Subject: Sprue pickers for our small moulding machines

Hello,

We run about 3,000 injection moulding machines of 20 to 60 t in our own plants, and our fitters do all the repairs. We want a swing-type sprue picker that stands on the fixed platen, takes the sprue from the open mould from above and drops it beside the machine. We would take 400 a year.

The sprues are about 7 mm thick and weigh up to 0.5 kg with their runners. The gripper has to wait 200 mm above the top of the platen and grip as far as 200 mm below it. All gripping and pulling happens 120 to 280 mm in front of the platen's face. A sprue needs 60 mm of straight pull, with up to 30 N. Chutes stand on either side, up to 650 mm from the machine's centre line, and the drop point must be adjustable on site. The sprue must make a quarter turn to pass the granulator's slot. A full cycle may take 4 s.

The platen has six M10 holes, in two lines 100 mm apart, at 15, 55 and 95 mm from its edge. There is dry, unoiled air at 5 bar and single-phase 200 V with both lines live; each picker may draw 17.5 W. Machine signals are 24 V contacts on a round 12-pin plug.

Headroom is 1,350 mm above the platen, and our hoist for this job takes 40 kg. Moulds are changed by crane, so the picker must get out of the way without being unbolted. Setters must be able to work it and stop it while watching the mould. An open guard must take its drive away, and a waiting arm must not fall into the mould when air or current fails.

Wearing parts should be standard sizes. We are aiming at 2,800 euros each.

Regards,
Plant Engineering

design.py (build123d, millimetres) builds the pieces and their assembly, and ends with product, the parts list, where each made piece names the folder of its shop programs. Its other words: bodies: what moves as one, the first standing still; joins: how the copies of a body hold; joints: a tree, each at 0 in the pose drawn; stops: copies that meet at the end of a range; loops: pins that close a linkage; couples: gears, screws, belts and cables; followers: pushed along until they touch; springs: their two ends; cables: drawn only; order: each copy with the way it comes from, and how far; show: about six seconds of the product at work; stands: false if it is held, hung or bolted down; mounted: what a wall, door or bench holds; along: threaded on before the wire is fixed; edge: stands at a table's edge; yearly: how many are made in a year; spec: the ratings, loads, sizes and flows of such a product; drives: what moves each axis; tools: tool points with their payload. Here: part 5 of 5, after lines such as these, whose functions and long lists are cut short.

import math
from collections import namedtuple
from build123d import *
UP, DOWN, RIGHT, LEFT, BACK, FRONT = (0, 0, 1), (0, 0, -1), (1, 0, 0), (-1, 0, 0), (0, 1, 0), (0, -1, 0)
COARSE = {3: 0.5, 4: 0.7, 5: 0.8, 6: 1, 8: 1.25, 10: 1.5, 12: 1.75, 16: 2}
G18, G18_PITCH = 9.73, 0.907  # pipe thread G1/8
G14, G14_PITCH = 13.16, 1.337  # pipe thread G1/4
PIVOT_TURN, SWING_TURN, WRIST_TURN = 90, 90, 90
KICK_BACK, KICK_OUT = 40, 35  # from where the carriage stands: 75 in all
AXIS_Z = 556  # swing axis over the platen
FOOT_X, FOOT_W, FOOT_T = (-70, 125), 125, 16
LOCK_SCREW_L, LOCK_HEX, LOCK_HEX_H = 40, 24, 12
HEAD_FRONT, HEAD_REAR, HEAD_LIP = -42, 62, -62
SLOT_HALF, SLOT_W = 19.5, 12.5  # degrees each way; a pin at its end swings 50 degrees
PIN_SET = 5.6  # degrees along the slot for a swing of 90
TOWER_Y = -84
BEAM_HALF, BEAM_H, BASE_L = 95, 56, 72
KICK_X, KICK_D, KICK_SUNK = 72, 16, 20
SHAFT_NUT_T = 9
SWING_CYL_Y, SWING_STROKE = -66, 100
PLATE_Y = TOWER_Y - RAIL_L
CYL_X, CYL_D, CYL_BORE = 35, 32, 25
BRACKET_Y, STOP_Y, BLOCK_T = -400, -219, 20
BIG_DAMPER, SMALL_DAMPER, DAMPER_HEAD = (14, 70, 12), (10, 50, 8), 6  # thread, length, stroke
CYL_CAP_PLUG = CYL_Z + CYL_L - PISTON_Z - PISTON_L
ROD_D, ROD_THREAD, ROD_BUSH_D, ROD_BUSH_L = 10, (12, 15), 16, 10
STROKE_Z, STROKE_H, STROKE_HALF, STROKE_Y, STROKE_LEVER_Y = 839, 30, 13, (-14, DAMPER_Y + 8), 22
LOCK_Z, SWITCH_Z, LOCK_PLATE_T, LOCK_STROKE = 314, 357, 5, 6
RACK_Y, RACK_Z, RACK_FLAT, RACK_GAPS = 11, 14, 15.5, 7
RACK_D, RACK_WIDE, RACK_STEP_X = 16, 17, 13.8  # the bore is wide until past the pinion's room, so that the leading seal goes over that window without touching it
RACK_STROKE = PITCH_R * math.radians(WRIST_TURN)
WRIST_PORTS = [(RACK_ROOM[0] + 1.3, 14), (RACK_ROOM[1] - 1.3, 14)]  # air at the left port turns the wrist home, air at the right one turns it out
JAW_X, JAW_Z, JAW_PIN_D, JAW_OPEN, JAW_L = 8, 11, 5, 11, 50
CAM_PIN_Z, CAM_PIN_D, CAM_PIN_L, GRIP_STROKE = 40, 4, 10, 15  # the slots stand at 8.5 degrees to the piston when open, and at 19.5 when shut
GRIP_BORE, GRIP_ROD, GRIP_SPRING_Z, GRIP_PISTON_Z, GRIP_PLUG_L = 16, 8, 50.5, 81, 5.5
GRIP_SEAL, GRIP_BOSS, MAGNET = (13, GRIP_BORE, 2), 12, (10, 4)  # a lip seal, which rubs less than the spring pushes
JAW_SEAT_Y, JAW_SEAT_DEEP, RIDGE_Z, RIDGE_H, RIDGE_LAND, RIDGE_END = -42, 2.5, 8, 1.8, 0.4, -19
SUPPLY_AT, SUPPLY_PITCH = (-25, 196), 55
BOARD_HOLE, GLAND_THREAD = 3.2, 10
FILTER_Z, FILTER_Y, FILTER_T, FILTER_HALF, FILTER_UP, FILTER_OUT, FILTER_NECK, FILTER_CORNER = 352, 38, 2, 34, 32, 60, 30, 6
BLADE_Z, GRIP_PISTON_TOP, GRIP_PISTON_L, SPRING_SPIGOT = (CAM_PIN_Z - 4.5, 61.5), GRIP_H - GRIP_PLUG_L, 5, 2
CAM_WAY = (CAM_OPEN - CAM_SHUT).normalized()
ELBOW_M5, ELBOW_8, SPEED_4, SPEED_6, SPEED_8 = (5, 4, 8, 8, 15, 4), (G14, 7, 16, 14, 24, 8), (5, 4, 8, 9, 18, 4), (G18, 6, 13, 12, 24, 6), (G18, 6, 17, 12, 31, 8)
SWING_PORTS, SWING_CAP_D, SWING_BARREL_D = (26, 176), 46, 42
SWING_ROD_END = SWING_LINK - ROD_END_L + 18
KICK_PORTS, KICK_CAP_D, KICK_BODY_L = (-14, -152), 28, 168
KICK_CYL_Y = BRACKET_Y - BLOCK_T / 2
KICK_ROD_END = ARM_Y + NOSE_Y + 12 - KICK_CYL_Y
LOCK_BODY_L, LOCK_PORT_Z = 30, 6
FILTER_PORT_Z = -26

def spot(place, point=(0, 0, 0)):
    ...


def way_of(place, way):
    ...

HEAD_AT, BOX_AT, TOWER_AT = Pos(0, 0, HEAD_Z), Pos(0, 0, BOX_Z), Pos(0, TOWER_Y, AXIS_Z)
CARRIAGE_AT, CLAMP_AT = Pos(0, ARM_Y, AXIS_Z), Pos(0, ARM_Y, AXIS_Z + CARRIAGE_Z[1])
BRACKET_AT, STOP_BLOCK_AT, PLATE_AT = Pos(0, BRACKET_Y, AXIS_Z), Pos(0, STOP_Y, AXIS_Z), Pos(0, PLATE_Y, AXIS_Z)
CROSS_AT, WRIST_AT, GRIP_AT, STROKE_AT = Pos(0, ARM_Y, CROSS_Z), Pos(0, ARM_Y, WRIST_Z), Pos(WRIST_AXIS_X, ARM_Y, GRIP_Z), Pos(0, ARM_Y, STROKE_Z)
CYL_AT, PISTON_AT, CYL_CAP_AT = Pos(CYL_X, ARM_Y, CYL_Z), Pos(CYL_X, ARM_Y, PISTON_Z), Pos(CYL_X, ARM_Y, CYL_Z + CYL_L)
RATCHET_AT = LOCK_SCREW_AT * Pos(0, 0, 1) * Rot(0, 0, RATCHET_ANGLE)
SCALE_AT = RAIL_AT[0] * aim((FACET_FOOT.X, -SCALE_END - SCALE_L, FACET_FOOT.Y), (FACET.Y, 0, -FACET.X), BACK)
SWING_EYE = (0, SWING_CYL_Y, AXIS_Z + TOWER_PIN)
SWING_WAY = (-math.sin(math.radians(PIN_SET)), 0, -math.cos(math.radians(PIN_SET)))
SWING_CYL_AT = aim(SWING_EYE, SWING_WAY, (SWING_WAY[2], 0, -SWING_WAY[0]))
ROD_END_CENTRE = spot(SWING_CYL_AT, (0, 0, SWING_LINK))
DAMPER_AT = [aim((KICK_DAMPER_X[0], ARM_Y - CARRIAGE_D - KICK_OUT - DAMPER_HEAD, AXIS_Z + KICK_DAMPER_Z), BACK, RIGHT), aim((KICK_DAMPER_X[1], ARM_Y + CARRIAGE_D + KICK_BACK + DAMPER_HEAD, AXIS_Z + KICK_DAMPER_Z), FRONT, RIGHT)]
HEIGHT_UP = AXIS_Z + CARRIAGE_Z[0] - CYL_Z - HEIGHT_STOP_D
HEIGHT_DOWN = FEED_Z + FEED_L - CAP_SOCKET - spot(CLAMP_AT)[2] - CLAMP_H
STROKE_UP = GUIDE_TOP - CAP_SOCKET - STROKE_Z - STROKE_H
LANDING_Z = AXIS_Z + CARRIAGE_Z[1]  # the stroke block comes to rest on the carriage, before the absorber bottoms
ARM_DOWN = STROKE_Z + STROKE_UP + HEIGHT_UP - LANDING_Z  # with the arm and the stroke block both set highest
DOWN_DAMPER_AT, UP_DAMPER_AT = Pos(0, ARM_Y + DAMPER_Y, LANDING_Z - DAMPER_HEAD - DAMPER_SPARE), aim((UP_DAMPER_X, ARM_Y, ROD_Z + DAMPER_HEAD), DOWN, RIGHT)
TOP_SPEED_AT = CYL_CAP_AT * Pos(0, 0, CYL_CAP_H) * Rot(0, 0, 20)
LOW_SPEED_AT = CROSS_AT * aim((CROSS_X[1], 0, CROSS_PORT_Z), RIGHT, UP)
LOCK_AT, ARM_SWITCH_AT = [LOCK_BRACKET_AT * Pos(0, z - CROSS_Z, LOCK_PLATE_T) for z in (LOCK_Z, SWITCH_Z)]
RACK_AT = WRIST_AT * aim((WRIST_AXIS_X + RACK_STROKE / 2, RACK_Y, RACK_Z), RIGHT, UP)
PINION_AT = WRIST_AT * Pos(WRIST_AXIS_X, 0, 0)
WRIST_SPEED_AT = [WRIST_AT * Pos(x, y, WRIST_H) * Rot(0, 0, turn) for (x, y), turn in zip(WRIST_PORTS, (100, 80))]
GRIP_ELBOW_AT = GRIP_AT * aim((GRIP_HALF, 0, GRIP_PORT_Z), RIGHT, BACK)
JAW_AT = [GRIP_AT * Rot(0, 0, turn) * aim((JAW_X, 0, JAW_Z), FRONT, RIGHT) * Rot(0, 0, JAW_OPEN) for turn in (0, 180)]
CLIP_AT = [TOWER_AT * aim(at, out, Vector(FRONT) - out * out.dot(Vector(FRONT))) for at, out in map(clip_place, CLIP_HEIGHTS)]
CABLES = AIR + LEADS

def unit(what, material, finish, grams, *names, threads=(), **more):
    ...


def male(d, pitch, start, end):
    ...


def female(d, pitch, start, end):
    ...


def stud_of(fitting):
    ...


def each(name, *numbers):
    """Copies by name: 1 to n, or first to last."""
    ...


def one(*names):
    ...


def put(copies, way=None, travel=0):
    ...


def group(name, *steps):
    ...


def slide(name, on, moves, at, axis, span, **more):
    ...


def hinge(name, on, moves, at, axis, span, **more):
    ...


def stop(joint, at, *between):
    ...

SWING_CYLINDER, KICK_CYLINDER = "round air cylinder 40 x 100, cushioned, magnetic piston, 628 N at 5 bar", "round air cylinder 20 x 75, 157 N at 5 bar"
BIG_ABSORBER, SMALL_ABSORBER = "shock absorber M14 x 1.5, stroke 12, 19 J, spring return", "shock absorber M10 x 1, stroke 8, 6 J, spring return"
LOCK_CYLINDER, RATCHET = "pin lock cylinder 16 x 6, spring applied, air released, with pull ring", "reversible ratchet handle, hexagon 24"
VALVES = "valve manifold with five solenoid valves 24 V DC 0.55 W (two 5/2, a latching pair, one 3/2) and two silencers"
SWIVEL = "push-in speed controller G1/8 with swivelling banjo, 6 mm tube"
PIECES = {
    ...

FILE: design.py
    **unit("sintered bronze bush 10 x 16 x 10, oil-filled", "sintered bronze", "bronze", 8, "Rod bush"),
    **unit("wrapped composite bush 8 x 10 x 8, steel, bronze and PTFE", "steel", "tin", 1.7, "High bush"), **unit("hardened dowel pin 4 m6 x 10, steel, ISO 8734", "hardened steel", "ground steel", 1.0, "Cam pin"),
    **unit("grooved pin 2 x 5, round head, steel, ISO 8746", "steel", "zinc steel", 0.2, "Rating plate pin"),
    **unit("cable gland M16 x 1.5", "PA6", "black plastic", 7, "Large gland", threads=[male(16, 1.5, 0, -GLAND_THREAD)]), **unit("cable gland M12 x 1.5", "PA6", "black plastic", 4, "Small gland", threads=[male(12, 1.5, 0, -GLAND_THREAD)]),
    **unit("bore circlip DIN 472 52 x 2", "spring steel", "blackened steel", 8, "Swing circlip"), **unit("bore circlip DIN 472 28 x 1.2", "spring steel", "blackened steel", 1.8, "Kick circlip"),
    **unit("bore circlip DIN 472 32 x 1.2", "spring steel", "blackened steel", 2.2, "Guide circlip"), **unit("mudguard washer 5.3 x 30 x 1.5", "mild steel", "zinc steel", 8, "Ratchet washer"),
    **unit("linear ball bush 16 x 28 x 37, standard, 774 N", "bearing steel", "ground steel", 69, "Kick bush"), **unit("linear ball bush 20 x 32 x 42, standard, 882 N", "bearing steel", "ground steel", 87, "Guide bush"),
    **unit("self-locking slotted nut KMK5, M25 x 1.5", "steel", "blackened steel", 32, "Shaft nut", threads=[female(25, 1.5, (0, 0, 0), (0, 0, SHAFT_NUT_T))]),
    **unit("eye bolt DIN580 M10, 230 kg, steel C15E, zinc-plated", "forged steel C15E", "zinc steel", 93, "Lifting eye", threads=[male(10, 1.5, 0, -17)]),
    **unit("clamping lever M6 x 45, lever 63 mm", "zinc die casting", "black powder coat", 55, "Kick lever", threads=[male(6, 1, 0, -45)]),
    **unit("clamping lever M6 x 25, lever 45 mm", "zinc die casting", "black powder coat", 39, "Stroke lever", threads=[male(6, 1, 0, -25)]),
    **unit(RATCHET, "steel", "blackened steel", 28, "Ratchet wheel"), **unit(RATCHET, "steel", "blackened steel", 170, "Ratchet handle"),
    **unit(SWING_CYLINDER, "stainless steel 304 and aluminium", "aluminium", 520, "Swing cylinder", threads=[female(G18, G18_PITCH, (-SWING_CAP_D / 2, 0, z), (7 - SWING_CAP_D / 2, 0, z)) for z in SWING_PORTS]),
    **unit(SWING_CYLINDER, "steel", "chrome", 330, "Swing cylinder rod", threads=[male(14, 1.5, 196, SWING_ROD_END)]),
    **unit(KICK_CYLINDER, "stainless steel 304 and aluminium", "stainless steel", 190, "Kick cylinder", threads=[male(20, 1.5, 0, 18), *[female(5, COARSE[5], (KICK_CAP_D / 2, 0, z), (KICK_CAP_D / 2 - 5, 0, z)) for z in KICK_PORTS]]),
    **unit(KICK_CYLINDER, "stainless steel", "chrome", 80, "Kick cylinder rod", threads=[male(8, COARSE[8], KICK_ROD_END - 18, KICK_ROD_END)]),
    **unit(LOCK_CYLINDER, "aluminium", "aluminium", 55, "Lock cylinder", threads=[male(14, 1, 0, -10), female(5, COARSE[5], (15, 0, LOCK_PORT_Z), (10, 0, LOCK_PORT_Z))]), **unit(LOCK_CYLINDER, "hardened steel", "chrome", 20, "Lock pin"),
    **unit(BIG_ABSORBER, "steel", "nickel", 60, "Kick absorber", "Landing absorber", threads=[male(14, 1.5, 0, -BIG_DAMPER[1])]), **unit(BIG_ABSORBER, "steel", "chrome", 10, "Kick absorber plunger", "Landing absorber plunger"),
    **unit(SMALL_ABSORBER, "steel", "nickel", 22, "Arm absorber", threads=[male(10, 1, 0, -SMALL_DAMPER[1])]), **unit(SMALL_ABSORBER, "steel", "blackened steel", 4, "Arm absorber plunger"),
    **unit("split piston guide ring 25 x 22 x 9.7", "PTFE", "brown plastic", 2, "Guide ring", flexible=True),
    **unit("push-in elbow M5, 4 mm tube, 10 bar", "brass and PBT", "nickel", 4, "Gripper elbow", "Lock elbow", threads=stud_of(ELBOW_M5)),
    **unit("push-in elbow G1/4, 8 mm tube, 10 bar", "brass", "brass", 30, "Inlet elbow", threads=stud_of(ELBOW_8)), **unit("push-in elbow G1/4, 8 mm tube, PBT, 10 bar", "brass and PBT", "black plastic", 21, "Outlet elbow", threads=stud_of(ELBOW_8)),
    **unit("push-in speed controller M5, 4 mm tube", "brass and PBT", "nickel", 7, "Kick speed controller", "Wrist speed controller", threads=stud_of(SPEED_4)),
    **unit("push-in speed controller G1/8, 6 mm tube", "brass and PBT", "nickel", 17, "Swing speed controller", threads=stud_of(SPEED_6)),
    **unit(SWIVEL, "brass", "nickel", 13, "Low speed controller", threads=stud_of(SPEED_6)), **unit(SWIVEL, "PBT", "nickel", 4, "Low speed banjo"),
    **unit("push-in speed controller G1/8, 8 mm tube", "brass and PBT", "white plastic", 24, "Top speed controller", threads=stud_of(SPEED_8)),
    **unit("push-in straight union, 6 mm tube, 10 bar", "PBT", "black plastic", 6, "Tube union"), **unit("push-in union elbow, 8 mm tube, 10 bar", "PBT", "black plastic", 10, "Union elbow"),
    **unit("push-in inline throttle with check valve, 8 mm tube, 10 bar", "PBT", "black plastic", 31, "Inline throttle"),
    **unit("filter regulator G1/4 with gauge, 0.5 to 7 bar", "aluminium", "#e4e0cc paint", 290, "Filter regulator",
           threads=[male(FILTER_NECK, 1.5, 0, 11), *[female(G14, G14_PITCH, (side * 20, 0, FILTER_PORT_Z), (side * 11, 0, FILTER_PORT_Z)) for side in (-1, 1)]]),
    **unit("panel ring nut M30 x 1.5", "acetal (POM)", "light grey plastic", 4, "Filter ring nut", threads=[female(FILTER_NECK, 1.5, (0, 0, 0), (0, 0, 6))]),
    **unit(VALVES, "aluminium", "aluminium", 480, "Valve manifold"), **unit(VALVES, "aluminium and PBT", "light grey plastic", 80, "Solenoid valve"),
    **unit("air-piloted two-speed valve with needle, 8 mm tube, 4 mm pilot", "aluminium", "#e4e0cc paint", 85, "Slow-descent valve"),
    **unit("soft-start and dump valve 3/2, normally closed, 24 V DC 0.55 W, 8 mm tubes, with silencer", "aluminium and PBT", "light grey plastic", 110, "Dump valve"),
    **unit("reed switch for air cylinders, 24 V DC", "PBT", "black plastic", 16, "Swing switch"), **unit("band clip for a switch on a 40 mm cylinder", "stainless steel 304", "stainless steel", 4, "Switch band", flexible=True),
    **unit("inductive proximity switch 17 x 17, M12 nose, range 4 mm, 24 V DC NPN", "ABS", "orange plastic", 25, "Arm-up switch", threads=[male(12, 1, 0, -11)]),
    **unit("hex lock nut M12x1, 15 across flats, 2.5 high", "brass", "brass", 1.7, "Switch nut", threads=[female(12, 1, (0, 0, 0), (0, 0, 2.5))]),
    **unit("hex lock nut M14x1, 17 across flats, 3 high", "brass", "nickel", 2.4, "Lock cylinder nut", threads=[female(14, 1, (0, 0, 0), (0, 0, 3))]),
    **unit("edge grommet strip, 120 long", "PA6", "black plastic", 1, "Window liner", flexible=True), **unit("edge grommet strip, 30 long", "PA6", "black plastic", 0.1, "Outlet liner", flexible=True),
    **unit("magnetic proximity switch 8 x 10, slotted for setting, 24 V DC NPN", "PBT", "black plastic", 12, "Grip switch"),
    **unit("nylon P-clip 22 mm, M4", "PA6", "white plastic", 3, "Tube clip"), **unit("ring terminal M4, 0.75 mm2", "copper", "tin", 1, "Earth terminal"),
    **unit("toothed lock washer DIN 6798 A 4.3", "spring steel", "zinc steel", 0.2, "Earth washer"),
    **unit("enclosed power supply 24 V 25 W, 1.1 A, 85-264 V AC", "aluminium", "aluminium", 170, "Power supply", threads=[female(3, COARSE[3], (side * SUPPLY_PITCH / 2, 0, 0), (side * SUPPLY_PITCH / 2, 0, 4)) for side in (-1, 1)]),
    **unit("panel fuse holder with fuse 5 x 20, 1 A 250 V", "PBT", "black plastic", 8, "Fuse holder", threads=[male(12, 1.5, 0, -12)]),
    **unit("rectangular rocker switch 21 x 24, cut-out 19.2 x 22, 2-pole, 250 V 6 A", "PA6", "black plastic", 6.5, "Mains switch"),
    **unit("emergency stop button 16 mm, 2 NC, 24 V 3 A", "PA6", "red plastic", 23, "Stop button", threads=[male(16, 1, 0, -10)]),
    **unit("panel ring nut M16 x 1", "PA6", "black plastic", 1, "Stop button nut", threads=[female(16, 1, (0, 0, 0), (0, 0, 4))]),
    **unit("LCD module 62 x 36, I2C, 5 V", "glass", "#8d9a8c plastic", 20, "Display"), **unit("self-adhesive membrane keypad 6 x 4", "PET", "#b9c8e4 plastic", 8, "Keypad"),
    **unit("strain-relief cord guard for 6 mm cable", "rubber", "black rubber", 6, "Cord guard"),
    **unit("twist-lock mains plug L6-20, 250 V 20 A", "PA6", "black plastic", 70, "Mains plug"), **unit("round metal plug, 12 pins, 24 V 3 A", "zinc die casting", "nickel", 65, "Machine plug"),
}

BODIES = {
    "pedestal": one("Foot"),
    "ratchet": one("Ratchet handle"),
    "swing pin": [*one("Adjusting pin", "Pin washer", "Pin nut", "Pin clip"), *each("Pin bearing inner", 2)],
    # The unions, the throttle and the elbow hang in their tubes, and are listed with the head
    "head": [*one("Head", "Box shell", "Box floor", "Box cover", "Control board", "Power supply", "Mains switch", "Valve manifold", "Slow-descent valve", "Dump valve", "Inline throttle", "Union elbow"), *each("Tube union", 3),
             *each("Fuse holder", 2), *each("Fuse nut", 2), *each("Dump valve screw", 2),
             *each("Earth stud", 4), *each("Earth terminal", 4), *each("Earth washer", 4), *each("Earth nut", 4), *each("Swing circlip", 2), *each("Swing bearing outer", 2), *each("Box screw", 4), *each("Clinch nut", 10), *each("Cover screw", 4), *each("Standoff", 6),
             *each("Board screw", 6), *each("Supply screw", 2), *each("Large gland", 3), *each("Large gland nut", 3), *each("Small gland", 2), *each("Small gland nut", 2), *each("Solenoid valve", 5), *each("Valve screw", 4)],
    "beam": [*one("Tower", "Swing shaft", "Shaft screw", "Bearing spacer", "Shaft nut", "Lifting eye", "Cylinder pivot", "Scale", "End plate"), "Pin clip-2", *each("Swing bearing inner", 2), *each("Tube clip", 2), *each("Clip screw", 2),
             *one("Rail", "Duct rail"), *each("Window liner", 2), *each("Rail screw", 8), *each("Rail dowel", 4), *each("End plate screw", 4), *each("Kick shaft", 2), *each("Kick shaft screw", 2)],
    "swing barrel": ["Swing cylinder-1", *each("Swing speed controller", 2), *each("Swing switch", 2), *each("Switch band", 2)],
    "swing rod": [*one("Swing cylinder rod", "Rod end", "Rod end nut"), *each("Pin bearing outer", 2)],
    "kick bracket": [*one("Kick bracket", "Kick lever", "Kick cylinder", "Kick absorber", "Kick absorber nut"), *each("Kick speed controller", 2)],
    "stop block": ["Stop block-1", "Kick lever-2", "Kick absorber-2", "Kick absorber nut-2"],
    "front plunger": ["Kick absorber plunger-1"], "rear plunger": ["Kick absorber plunger-2"], "down plunger": ["Landing absorber plunger-1"], "up plunger": ["Arm absorber plunger-1"],
    "carriage": [*one("Carriage", "Kick cylinder rod", "Kick rod nut", "Guide bush", "Cylinder clamp", "Tube clamp", "Pointer", "Pointer screw", "Landing absorber", "Landing absorber nut"), *each("Kick bush", 3), *each("Kick circlip", 4),
                 *each("Guide circlip", 2), *each("Clamp screw", 4), *each("Cylinder pinch screw", 2), *each("Tube pinch screw", 2)],
    "arm frame": [*one("Cross block", "Rod bush", "Rod seal", "Rod circlip", "Cylinder tube", "Tube seal", "Cylinder cap", "Cap seal", "Top speed controller", "Low speed controller", "Feed tube", "Tube cap", "Feed pinch screw", "Lock bracket", "Lock cylinder",
                       "Lock cylinder nut", "Lock elbow", "Arm-up switch", "Switch nut", "Arm absorber", "Arm absorber nut"), "Guide bush-2", *each("Guide circlip", 3, 4), *each("Lock bracket screw", 2), *each("Height stop screw", 4)],
    "lock pin": one("Lock pin"), "feed loop": one("Low speed banjo"),
    "arm": [*one("Wrist body", "Piston", "Guide ring", "Piston rod", "Piston rod nut", "Guide tube", "Guide tube screw", "Catch plate", "Wrist plug", "Wrist plug seal", "Wrist cap", "Wrist cover", "Low bearing outer",
                 "High bush"), "Tube cap-2", *each("Piston seal", 2), *each("Outlet liner", 2), *each("Catch screw", 2), *each("Wrist cap screw", 3), *each("Wrist cover screw", 3), *each("Wrist speed controller", 2)],
    "stroke block": one("Stroke block", "Stroke lever"),
    "rack": one("Rack piston", "Rack head seal", "Rack piston seal"),
    "gripper": [*one("Gripper body", "Pinion shaft", "Low bearing inner", "Gripper clamp", "Gripper pinch screw", "Gripper plug", "Gripper plug seal", "Gripper spring", "Gripper elbow", "Grip switch"),
                *each("Gripper screw", 3), *each("Jaw pin", 2), *each("Grip switch screw", 2)],
    "grip piston": one("Gripper piston", "Gripper piston seal", "Gripper magnet", "Cam pin"),
    "right jaw": ["Jaw-1"], "left jaw": ["Jaw-2"],
}

STOP_BLOCK_IN = TOWER_Y - BASE_L - STOP_Y - BLOCK_T / 2
REACH_IN, REACH_OUT = STOP_BLOCK_IN + KICK_BACK, PLATE_Y - KICK_CYL_Y  # with the stop block home at the tower, the absorber still ends the kick before the carriage's wing gets there
CAM_PIN_AT = spot(GRIP_AT, (0, 0, CAM_PIN_Z))
RATCHET_SWEEP, LOOP_SWEEP, LOOP_LAID = (-4, 31), 117, 70
JOINTS = [
    hinge("pivot", "pedestal", "head", spot(HEAD_AT), UP, (0, PIVOT_TURN), holds_by=["Pivot washer-1", "Head-1"]),
    hinge("ratchet", "head", "ratchet", spot(RATCHET_AT), UP, RATCHET_SWEEP, holds_by="hand"),  # it rides on the lock screw, and the head's window carries it round
    hinge("swing setting", "head", "swing pin", SWING_EYE, BACK, (-SLOT_HALF - PIN_SET, SLOT_HALF - PIN_SET), holds_by=["Pin washer-1", "Head-1"]),
    # The pin's place in its slot gives 50 to 90 degrees to either side; the swing's range is that of the pin as drawn
    hinge("swing", "head", "beam", (0, HEAD_FRONT, AXIS_Z), BACK, (0, SWING_TURN)),
    hinge("swing barrel", "beam", "swing barrel", SWING_EYE, BACK, (-26, 20)),
    slide("swing rod", "swing barrel", "swing rod", ROD_END_CENTRE, SWING_WAY, (0, SWING_STROKE)),
    slide("kick stop", "beam", "stop block", spot(STOP_BLOCK_AT, (KICK_X, 0, 0)), BACK, (-KICK_BACK, STOP_BLOCK_IN), holds_by=["Stop block-1", "Kick shaft-2"]),  # it goes further out once the carriage has
    slide("reach", "beam", "kick bracket", spot(BRACKET_AT, (-KICK_X, 0, 0)), BACK, (REACH_OUT, REACH_IN), holds_by=["Kick bracket-1", "Kick shaft-1"], after={"kick stop": STOP_BLOCK_IN}),
    slide("kick", "kick bracket", "carriage", spot(CARRIAGE_AT), BACK, (-KICK_OUT, KICK_BACK)),
    # For a high setting the banjo is swivelled forward with its loop of tubes, which then lies ahead of the cross block and under the carriage; the friction of its seals keeps it there
    hinge("feed loop", "arm frame", "feed loop", spot(LOW_SPEED_AT), RIGHT, (-LOOP_SWEEP, LOOP_SWEEP), holds_by=["Low speed controller-1", "Low speed banjo-1"]),
    slide("height", "carriage", "arm frame", spot(CLAMP_AT, (CYL_X, 0, 0)), UP, (-HEIGHT_DOWN, HEIGHT_UP), holds_by=["Cylinder clamp-1", "Cylinder tube-1"], after={"feed loop": LOOP_LAID}),
    slide("lock", "arm frame", "lock pin", spot(LOCK_AT), RIGHT, (0, LOCK_STROKE)),
    slide("arm", "arm frame", "arm", spot(CROSS_AT), DOWN, (0, ARM_DOWN), after={"lock": LOCK_STROKE, "feed loop": LOOP_LAID, "height": HEIGHT_UP, "stroke": STROKE_UP}),
    slide("stroke", "arm", "stroke block", spot(STROKE_AT), UP, (LANDING_Z - STROKE_Z, STROKE_UP), holds_by=["Stroke block-1", "Guide tube-1"]),
    hinge("wrist", "arm", "gripper", spot(PINION_AT), UP, (0, WRIST_TURN)),
    slide("rack", "arm", "rack", spot(RACK_AT), LEFT, (0, RACK_STROKE)),
    slide("grip", "gripper", "grip piston", CAM_PIN_AT, DOWN, (0, GRIP_STROKE)),
    hinge("right jaw", "gripper", "right jaw", spot(JAW_AT[0]), BACK, (0, JAW_OPEN)),
    hinge("left jaw", "gripper", "left jaw", spot(JAW_AT[1]), FRONT, (0, JAW_OPEN)),
    slide("front absorber", "kick bracket", "front plunger", spot(DAMPER_AT[0]), BACK, (-BIG_DAMPER[2], 0)),
    slide("rear absorber", "stop block", "rear plunger", spot(DAMPER_AT[1]), FRONT, (-BIG_DAMPER[2], 0)),
    slide("down absorber", "carriage", "down plunger", spot(DOWN_DAMPER_AT), UP, (-BIG_DAMPER[2], 0)),
    slide("up absorber", "arm frame", "up plunger", spot(UP_DAMPER_AT), DOWN, (0, SMALL_DAMPER[2])),
]

ORDER = [
    put("Foot-1"), put("Column-1", UP, 20), put("Top plate-1", UP, 20), put(one("Pivot spigot", "Pivot stop pin"), UP, 20), put("Rating plate-1", BACK, 10), put(each("Rating plate pin", 4), BACK, 10),
    put("Head-1", UP, 30), put("Pivot washer-1", UP, 100), put("Lock screw-1", UP, 130),
    {"put": one("Ratchet wheel", "Ratchet handle"), "path": [[0, 0, LOCK_HEX_H], [-100, 15, 0]]}, put("Ratchet washer-1", UP, 80), put("Ratchet screw-1", UP, 80),
    put("Swing circlip-1", FRONT, 40), put("Swing circlip-2", BACK, 40), put(one("Swing bearing outer", "Swing bearing inner"), FRONT, 40),
    put("Adjusting pin-1", FRONT, 40), put("Pin washer-1", BACK, 30), put("Pin nut-1", BACK, 30),
    group("swing cylinder", put(one("Swing cylinder", "Swing cylinder rod")), put(each("Swing switch", 2), way_of(SWING_CYL_AT, RIGHT), 20), {"put": each("Switch band", 2), "in_place": "opened"}, put(each("Swing speed controller", 2), way_of(SWING_CYL_AT, LEFT), 20),
          put("Rod end nut-1", SWING_WAY, 40), put("Rod end-1", SWING_WAY, 30), put(one("Pin bearing outer", "Pin bearing inner"), FRONT, 30), put(["Pin bearing outer-2", "Pin bearing inner-2"], FRONT, 30)),
    put("@swing cylinder", FRONT, 40), put("Pin clip-1", LEFT, 30),
    group("tower", put("Tower-1"), put("Swing shaft-1", BACK, 60), put("Shaft screw-1", FRONT, 50), put("Cylinder pivot-1", BACK, 20), put("Lifting eye-1", UP, 30), put(each("Tube clip", 2), way_of(CLIP_AT[0], UP), 20), put(each("Clip screw", 2), way_of(CLIP_AT[0], UP), 20),
          put(each("Rail dowel", 2), RIGHT, 15), put(each("Rail dowel", 3, 4), LEFT, 15), put(each("Kick shaft", 2), FRONT, 30), put(each("Kick shaft screw", 2), BACK, 70)),
    put("@tower", FRONT, 140), put("Bearing spacer-1", BACK, 110), put(["Swing bearing outer-2", "Swing bearing inner-2"], BACK, 40), put("Shaft nut-1", BACK, 20), put("Pin clip-2", UP, 30),
    group("stop block", put("Stop block-1"), put("Kick lever-2", UP, 50), put(["Kick absorber-2", "Kick absorber plunger-2"], BACK, 60), put("Kick absorber nut-2", BACK, 60)),
    put("@stop block", FRONT, 320),
    group("carriage", put("Carriage-1"), put(["Kick circlip-2", "Kick circlip-4"], BACK, 20), put("Kick bush-2", FRONT, 90), put(["Kick bush-1", "Kick bush-3"], FRONT, 50), put(["Kick circlip-1", "Kick circlip-3"], FRONT, 20),
          put("Guide circlip-1", DOWN, 20), put("Guide bush-1", UP, 60), put("Guide circlip-2", UP, 20), put(one("Landing absorber", "Landing absorber plunger"), DOWN, 70), put("Landing absorber nut-1", DOWN, 40)),
    put("@carriage", FRONT, 280),
    group("kick bracket", put("Kick bracket-1"), put("Kick lever-1", UP, 50), put(one("Kick cylinder", "Kick cylinder rod"), FRONT, 90), put("Kick rod nut-1", BACK, 20), put(each("Kick speed controller", 2), UP, 10),
          put(one("Kick absorber", "Kick absorber plunger"), FRONT, 70), put("Kick absorber nut-1", FRONT, 50)),
    put("@kick bracket", FRONT, 190),
    put("Rail-1", RIGHT, 30), put("Duct rail-1", LEFT, 30), put(each("Window liner", 2), UP, 25), put(each("Rail screw", 4), RIGHT, 40), put(each("Rail screw", 5, 8), LEFT, 40), put("End plate-1", FRONT, 90), put(each("End plate screw", 4), FRONT, 30),
    put("Scale-1", way_of(SCALE_AT, UP), 10),
    group("cylinder tube", put("Cylinder tube-1"), put("Tube seal-1", DOWN, 20)),
    group("piston", put("Piston-1"), put("Guide ring-1", DOWN, 30), put("Piston seal-1", UP, 20), put("Piston seal-2", DOWN, 20), put("Piston rod-1", DOWN, 20)),
    group("cylinder cap", put("Cylinder cap-1"), put("Cap seal-1", DOWN, 10)),
    group("main cylinder", put("Cross block-1"), put("Guide circlip-3", DOWN, 20), put("Guide bush-2", UP, 60), put("Guide circlip-4", UP, 20), put(each("Height stop screw", 4), UP, 15),
          put("Rod bush-1", DOWN, 30), put("Rod seal-1", DOWN, 20), put("Rod circlip-1", DOWN, 10),
          put(one("Arm absorber", "Arm absorber plunger"), DOWN, 30), put("Arm absorber nut-1", DOWN, 50), put("@cylinder tube", UP, 30), put("@piston", UP, 640), put("@cylinder cap", UP, 40), put("Piston rod nut-1", DOWN, 30),
          put("Feed tube-1", UP, 40), put("Feed pinch screw-1", FRONT, 40), put(one("Low speed controller", "Low speed banjo"), RIGHT, 20)),
    group("cylinder clamp", put("Cylinder clamp-1"), put(each("Cylinder pinch screw", 2), RIGHT, 40)), group("tube clamp", put("Tube clamp-1"), put(each("Tube pinch screw", 2), BACK, 40)),
    put("@main cylinder", DOWN, 440), put("@cylinder clamp", UP, 390), put("@tube clamp", UP, 200), put("Top speed controller-1", UP, 20), put("Tube cap-1", UP, 30),
    group("grip piston", put("Gripper piston-1"), put("Gripper piston seal-1", UP, 15), put("Gripper magnet-1", UP, 10)),
    group("gripper plug", put("Gripper plug-1"), put("Gripper plug seal-1", DOWN, 10)),

    group("gripper", put("Gripper body-1"), put("Gripper spring-1", UP, 50), put("@grip piston", UP, 70), put("Jaw-1", RIGHT, 40), put("Jaw-2", LEFT, 40), put(each("Jaw pin", 2), FRONT, 30), put("Cam pin-1", BACK, 30),
          put("@gripper plug", UP, 20), put("Gripper clamp-1", UP, 10), put(each("Gripper screw", 3), UP, 30), put("Gripper pinch screw-1", FRONT, 30), put(one("Gripper elbow", "Grip switch"), RIGHT, 20), put(each("Grip switch screw", 2), RIGHT, 20)),
    group("rack", put("Rack piston-1"), put("Rack head seal-1", LEFT, 15), put("Rack piston seal-1", RIGHT, 15)),
    group("wrist plug", put("Wrist plug-1"), put("Wrist plug seal-1", LEFT, 10)),
    group("wrist", put("Wrist body-1"), put("High bush-1", DOWN, 40), put("@rack", LEFT, 65), put("@wrist plug", LEFT, 20), put("Wrist cap-1", LEFT, 10), put(each("Wrist cap screw", 3), LEFT, 20),
          put("Pinion shaft-1", DOWN, 40), put(one("Low bearing outer", "Low bearing inner"), DOWN, 30), put("Wrist cover-1", DOWN, 30), put(each("Wrist cover screw", 3), DOWN, 20),
          put("Catch plate-1", RIGHT, 10), put(each("Catch screw", 2), RIGHT, 20), put(each("Wrist speed controller", 2), UP, 10), put("@gripper", DOWN, 30)),
    put("@wrist", DOWN, 60), put("Guide tube-1", UP, 640), put(each("Outlet liner", 2), BACK, 15), put("Guide tube screw-1", RIGHT, 50),
    # The guide tube lines the cross block up, and the two tubes then locate their clamps; only now are these screwed down
    put(each("Clamp screw", 4), UP, 50), put("Pointer-1", UP, 30), put("Pointer screw-1", UP, 20),
    group("stroke block", put("Stroke block-1"), put("Stroke lever-1", LEFT, 30)),
    put("@stroke block", UP, 190), put("Tube cap-2", UP, 30),
    group("lock", put("Lock bracket-1"), put(one("Lock cylinder", "Lock pin"), RIGHT, 30), put("Arm-up switch-1", RIGHT, 20), put(one("Lock cylinder nut", "Switch nut"), LEFT, 20), put("Lock elbow-1", BACK, 10)),
    put("@lock", RIGHT, 50), put(each("Lock bracket screw", 2), RIGHT, 20),
    group("box floor", put("Box floor-1"), put(each("Clinch nut", 3, 4), FRONT, 10), put(each("Earth stud", 3), DOWN, 20)),
    group("box", put("Box shell-1"), put(each("Clinch nut", 2), DOWN, 10), put(each("Clinch nut", 5, 6), RIGHT, 10), put(each("Clinch nut", 7, 8), LEFT, 10), put(each("Standoff", 6), FRONT, 15),
          put("@box floor", BACK, 120), put(each("Clinch nut", 9, 10), RIGHT, 10), put("Control board-1", BACK, 120), put(each("Board screw", 6), BACK, 20), put("Power supply-1", BACK, 120), put(each("Supply screw", 2), FRONT, 10), put("Fuse holder-1", FRONT, 40), put("Fuse nut-1", BACK, 40),
          put(["Fuse holder-2", "Mains switch-1"], DOWN, 40), put("Fuse nut-2", UP, 40), put("Large gland-1", RIGHT, 15), put([*each("Large gland", 2, 3), "Small gland-2"], LEFT, 15), put("Small gland-1", DOWN, 15),
          put("Large gland nut-1", LEFT, 12), {"put": ["Large gland nut-2"], "path": [[30, 0, 0], [0, 30, 0], [0, 0, 200]]},
          *[{"put": [copy], "path": [[30, 0, 0], [0, 0, 230]]} for copy in ("Large gland nut-3", "Small gland nut-2")], put("Small gland nut-1", UP, 15), *[put(each(f"Earth {name}", 3), UP, 20) for name in ("washer", "terminal", "nut")],
          put(["Valve manifold-1", *each("Solenoid valve", 5)], LEFT, 20), put("Slow-descent valve-1", RIGHT, 20), put(each("Valve screw", 2), LEFT, 20), put(each("Valve screw", 3, 4), RIGHT, 20),
          put("Dump valve-1", LEFT, 20), put(each("Dump valve screw", 2), LEFT, 40)),
    put("@box", UP, 100), put(each("Box screw", 4), UP, 250),
    group("box cover", put("Box cover-1"), put("Earth stud-4", BACK, 20), *[put(f"Earth {name}-4", FRONT, 20) for name in ("washer", "terminal", "nut")]),
    put("@box cover", (0, 0.707, 0.707), 40), put(each("Cover screw", 2), UP, 20), put(each("Cover screw", 3, 4), BACK, 20),
    put("Filter bracket-1", BACK, 20), put(each("Filter washer", 2), BACK, 20), put(each("Filter screw", 2), BACK, 20), put("Filter regulator-1", DOWN, 50), put("Filter ring nut-1", UP, 50), put("Inlet elbow-1", RIGHT, 20), put("Outlet elbow-1", LEFT, 20),
    group("pendant face", put("Pendant face-1"), put("Display-1", DOWN, 30), put(one("Keypad", "Stop button"), UP, 40), put("Stop button nut-1", DOWN, 30)),
    group("pendant", put("Pendant base-1"), put("Pendant board-1", UP, 10), put("Cord guard-1", UP, 20), put("@pendant face", UP, 30), put(each("Pendant screw", 6), DOWN, 30)),
    put("@pendant", UP, 60),  # tubes and leads are laid as their fittings go on, the inner ones before the covers
    put(one("Mains plug", "Machine plug"), UP, 40), put([*each("Tube union", 3), *one("Inline throttle", "Union elbow")], RIGHT, 60),
]

# Piston, cylinder tube, kick cylinder, cylinder pivot and the screws on the moving arm are set with medium threadlocker
JOINS = [
    ["Column-1", "Foot-1", "weld"], ["Top plate-1", "Column-1", "weld"],  # MAG fillets all round
    ["Box floor-1", "Box shell-1", "weld"],  # TIG stitches
    ["Pivot spigot-1", "Top plate-1", "press"], ["Pivot stop pin-1", "Top plate-1", "press"], ["Swing shaft-1", "Tower-1", "press"], ["Rod bush-1", "Cross block-1", "press"],
    *[[copy, "Tower-1", "press"] for copy in each("Rail dowel", 4)], *[[copy, "Column-1", "press"] for copy in each("Rating plate pin", 4)],
    *[[copy, "Head-1", "snap"] for copy in each("Swing circlip", 2)], *[[copy, "Head-1", "press"] for copy in each("Swing bearing outer", 2)], *[[copy, "Rod end-1", "press"] for copy in each("Pin bearing outer", 2)],
    ["Pin clip-1", "Adjusting pin-1", "snap"], ["Pin clip-2", "Cylinder pivot-1", "snap"], ["Guide ring-1", "Piston-1", "snap"], ["Mains switch-1", "Box floor-1", "snap"],
    *[[copy, "Carriage-1", "snap"] for copy in each("Kick circlip", 4) + each("Guide circlip", 2)], *[[copy, "Cross block-1", "snap"] for copy in [*each("Guide circlip", 3, 4), "Rod circlip-1"]],
    *[[copy, "Box shell-1", "press"] for copy in each("Clinch nut", 2) + each("Clinch nut", 5, 10) + each("Standoff", 6)], *[[copy, "Box floor-1", "press"] for copy in each("Clinch nut", 3, 4) + each("Earth stud", 3)],
    *[[f"Switch band-{k}", held, "clamp"] for k in (1, 2) for held in ("Swing cylinder-1", f"Swing switch-{k}")], ["Cross block-1", "Feed tube-1", "clamp"], ["Wrist body-1", "Guide tube-1", "clamp"], ["Gripper clamp-1", "Pinion shaft-1", "clamp"],
    ["Tube cap-1", "Feed tube-1", "snap"], ["Tube cap-2", "Guide tube-1", "snap"], *[[copy, "Gripper body-1", "press"] for copy in each("Jaw pin", 2)], ["Cam pin-1", "Gripper piston-1", "press"],
    ["Low bearing outer-1", "Wrist body-1", "press"], ["High bush-1", "Wrist body-1", "press"], ["Low bearing inner-1", "Pinion shaft-1", "press"], ["Earth stud-4", "Box cover-1", "press"],
    ["Scale-1", "Rail-1", "glue"], ["Keypad-1", "Pendant face-1", "glue"], ["Display-1", "Pendant face-1", "glue"], ["Gripper magnet-1", "Gripper piston-1", "glue"],
    *[[copy, "Guide tube-1", "glue"] for copy in each("Outlet liner", 2)], *[[copy, "Duct rail-1", "glue"] for copy in each("Window liner", 2)],
]


def flow(fitting_at, fitting, chamber, bore):
    """From the socket of a fitting into the chamber that it feeds."""
    return {"of": "air", "bar": 5, "in": list(spot(fitting_at, (fitting[4] - 2, 0, fitting[3]))), "out": list(chamber), "bore": bore}


FLOWS = [flow(TOP_SPEED_AT, SPEED_8, spot(CYL_CAP_AT, (0, 0, 4 - CYL_CAP_PLUG)), 4), flow(LOW_SPEED_AT, SPEED_6, spot(CYL_AT, ((CYL_BORE + ROD_D) / 4, 0, 20)), 2.5),
         *[flow(at, SPEED_4, spot(WRIST_AT, (x, y, RACK_Z + RACK_D / 2 + 2)), 1.5) for at, (x, y) in zip(WRIST_SPEED_AT, WRIST_PORTS)],
         flow(GRIP_ELBOW_AT, ELBOW_M5, spot(GRIP_AT, ((GRIP_BORE + GRIP_BOSS) / 4, 0, GRIP_PISTON_TOP - 1.5)), 1.5)]
SHOW_DROP = STROKE_Z - LANDING_Z
product = {
    "name": "Pneumatic swing-type sprue picker",
    "yearly": 400,
    "pieces": PIECES,
    "bodies": BODIES,
    "joins": JOINS,
    "joints": JOINTS,
    "stops": [stop("pivot", 0, "Head-1", "Pivot stop pin-1"), stop("pivot", PIVOT_TURN, "Head-1", "Pivot stop pin-1"),
              stop("kick", -KICK_OUT, "Kick cylinder rod-1", "Kick cylinder-1"), stop("kick", KICK_BACK, "Kick cylinder rod-1", "Kick cylinder-1"),
              stop("height", HEIGHT_UP, "Height stop screw-1", "Carriage-1"), stop("height", -HEIGHT_DOWN, "Tube cap-1", "Tube clamp-1"),
              stop("arm", 0, "Piston-1", "Cylinder cap-1"), stop("arm", ARM_DOWN, "Stroke block-1", "Carriage-1"),
              stop("rack", 0, "Rack piston-1", "Wrist body-1"), stop("rack", RACK_STROKE, "Rack piston-1", "Wrist plug-1")],
    "loops": [{"between": ["swing rod", "swing pin"], "at": list(ROD_END_CENTRE), "axis": list(BACK)},
              *[{"between": [side, "grip piston"], "type": "slot", "at": list(CAM_PIN_AT), "axis": list(BACK), "along": list(way_of(at, CAM_WAY))} for side, at in zip(("right jaw", "left jaw"), JAW_AT)]],
    "couples": [{"follows": "wrist", "drive": "rack", "ratio": WRIST_TURN / RACK_STROKE, "between": ["Rack piston-1", "Pinion shaft-1"]}],
    "followers": [{"joint": "front absorber", "between": ["Kick absorber plunger-1", "Tube clamp-1"], "toward": 1}, {"joint": "rear absorber", "between": ["Kick absorber plunger-2", "Cylinder clamp-1"], "toward": 1},
                  {"joint": "down absorber", "between": ["Landing absorber plunger-1", "Stroke block-1"], "toward": 1}, {"joint": "up absorber", "between": ["Arm absorber plunger-1", "Wrist body-1"], "toward": 1}],
    "springs": [{"copy": "Gripper spring-1", "from": ["gripper", list(spot(GRIP_AT, (0, 0, GRIP_SPRING_Z)))], "to": ["grip piston", list(spot(GRIP_AT, (0, 0, GRIP_PISTON_Z)))]}],
    # Forces at 5 bar. Swing: 528 N pull, 628 N push, on a lever of 32 mm swung in and 63 mm swung out. The rack's 100 N out and 113 N home turn the wrist with 0.8 and 0.9 N m.
    # Grip: 100 N less the spring give 44 N on each jaw at a 7 mm sprue. The slots' friction lowers that to 27 N in closing, and raises it to 85 N against being forced open;
    # the jaws' seats need 26 N to keep 0.5 kg at 17 g.
    # The arm lands with 6.6 J at most on its 19 J absorber, the kick with 2.7 J
    "drives": [{"joint": "swing", "by": ["Swing cylinder-1", "Swing cylinder rod-1"], "rated": 16.5, "peak": 39, "speed": 120},
               {"joint": "kick", "by": ["Kick cylinder-1", "Kick cylinder rod-1"], "rated": 132, "peak": 157, "speed": 500},
               {"joint": "arm", "by": ["Cylinder tube-1", "Piston-1"], "rated": 206, "peak": 245, "speed": 1600},
               {"joint": "rack", "by": ["Wrist body-1", "Rack piston-1"], "rated": 88, "peak": 113, "speed": 42},
               {"joint": "grip", "by": ["Gripper body-1", "Gripper piston-1"], "rated": 78, "peak": 89, "speed": 150},
               {"joint": "lock", "by": ["Lock cylinder-1", "Lock pin-1"], "rated": 55, "peak": 65, "speed": 100}],
    "tools": [{"on": "Gripper body-1", "at": list(spot(GRIP_AT, (0, 0, JAW_Z + JAW_SEAT_Y))), "payload_kg": 0.5}],
    "cables": CABLES,
    "order": ORDER,
    "show": [{"move": {"pivot": PIVOT_TURN, "lock": LOCK_STROKE}, "seconds": 1.2}, {"move": {"arm": SHOW_DROP}, "seconds": 0.5}, {"move": {"kick": KICK_BACK}, "seconds": 0.3}, {"move": {"grip": GRIP_STROKE}, "seconds": 0.2},
             {"move": {"kick": -KICK_OUT}, "seconds": 0.3}, {"move": {"arm": 0}, "seconds": 0.5}, {"move": {"swing": SWING_TURN, "swing setting": 0, "rack": RACK_STROKE}, "seconds": 0.9}, {"move": {"arm": SHOW_DROP}, "seconds": 0.5},
             {"move": {"grip": 0}, "seconds": 0.2}, {"move": {"arm": 0}, "seconds": 0.5}, {"move": {"swing": 0, "swing setting": 0, "rack": 0, "kick": 0}, "seconds": 0.9}],
    "stands": False,
    "mounted": ["Foot-1"],
    "edge": [1, 0, FOOT_X[1]],
    "spec": {"grams": 32000, "volts": 200, "watts": 17.5, "flows": FLOWS,
             "loads": [{"on": "Gripper body-1", "newtons": 157, "way": list(BACK)}, {"in": "Cylinder tube-1", "bar": 7}]},
}
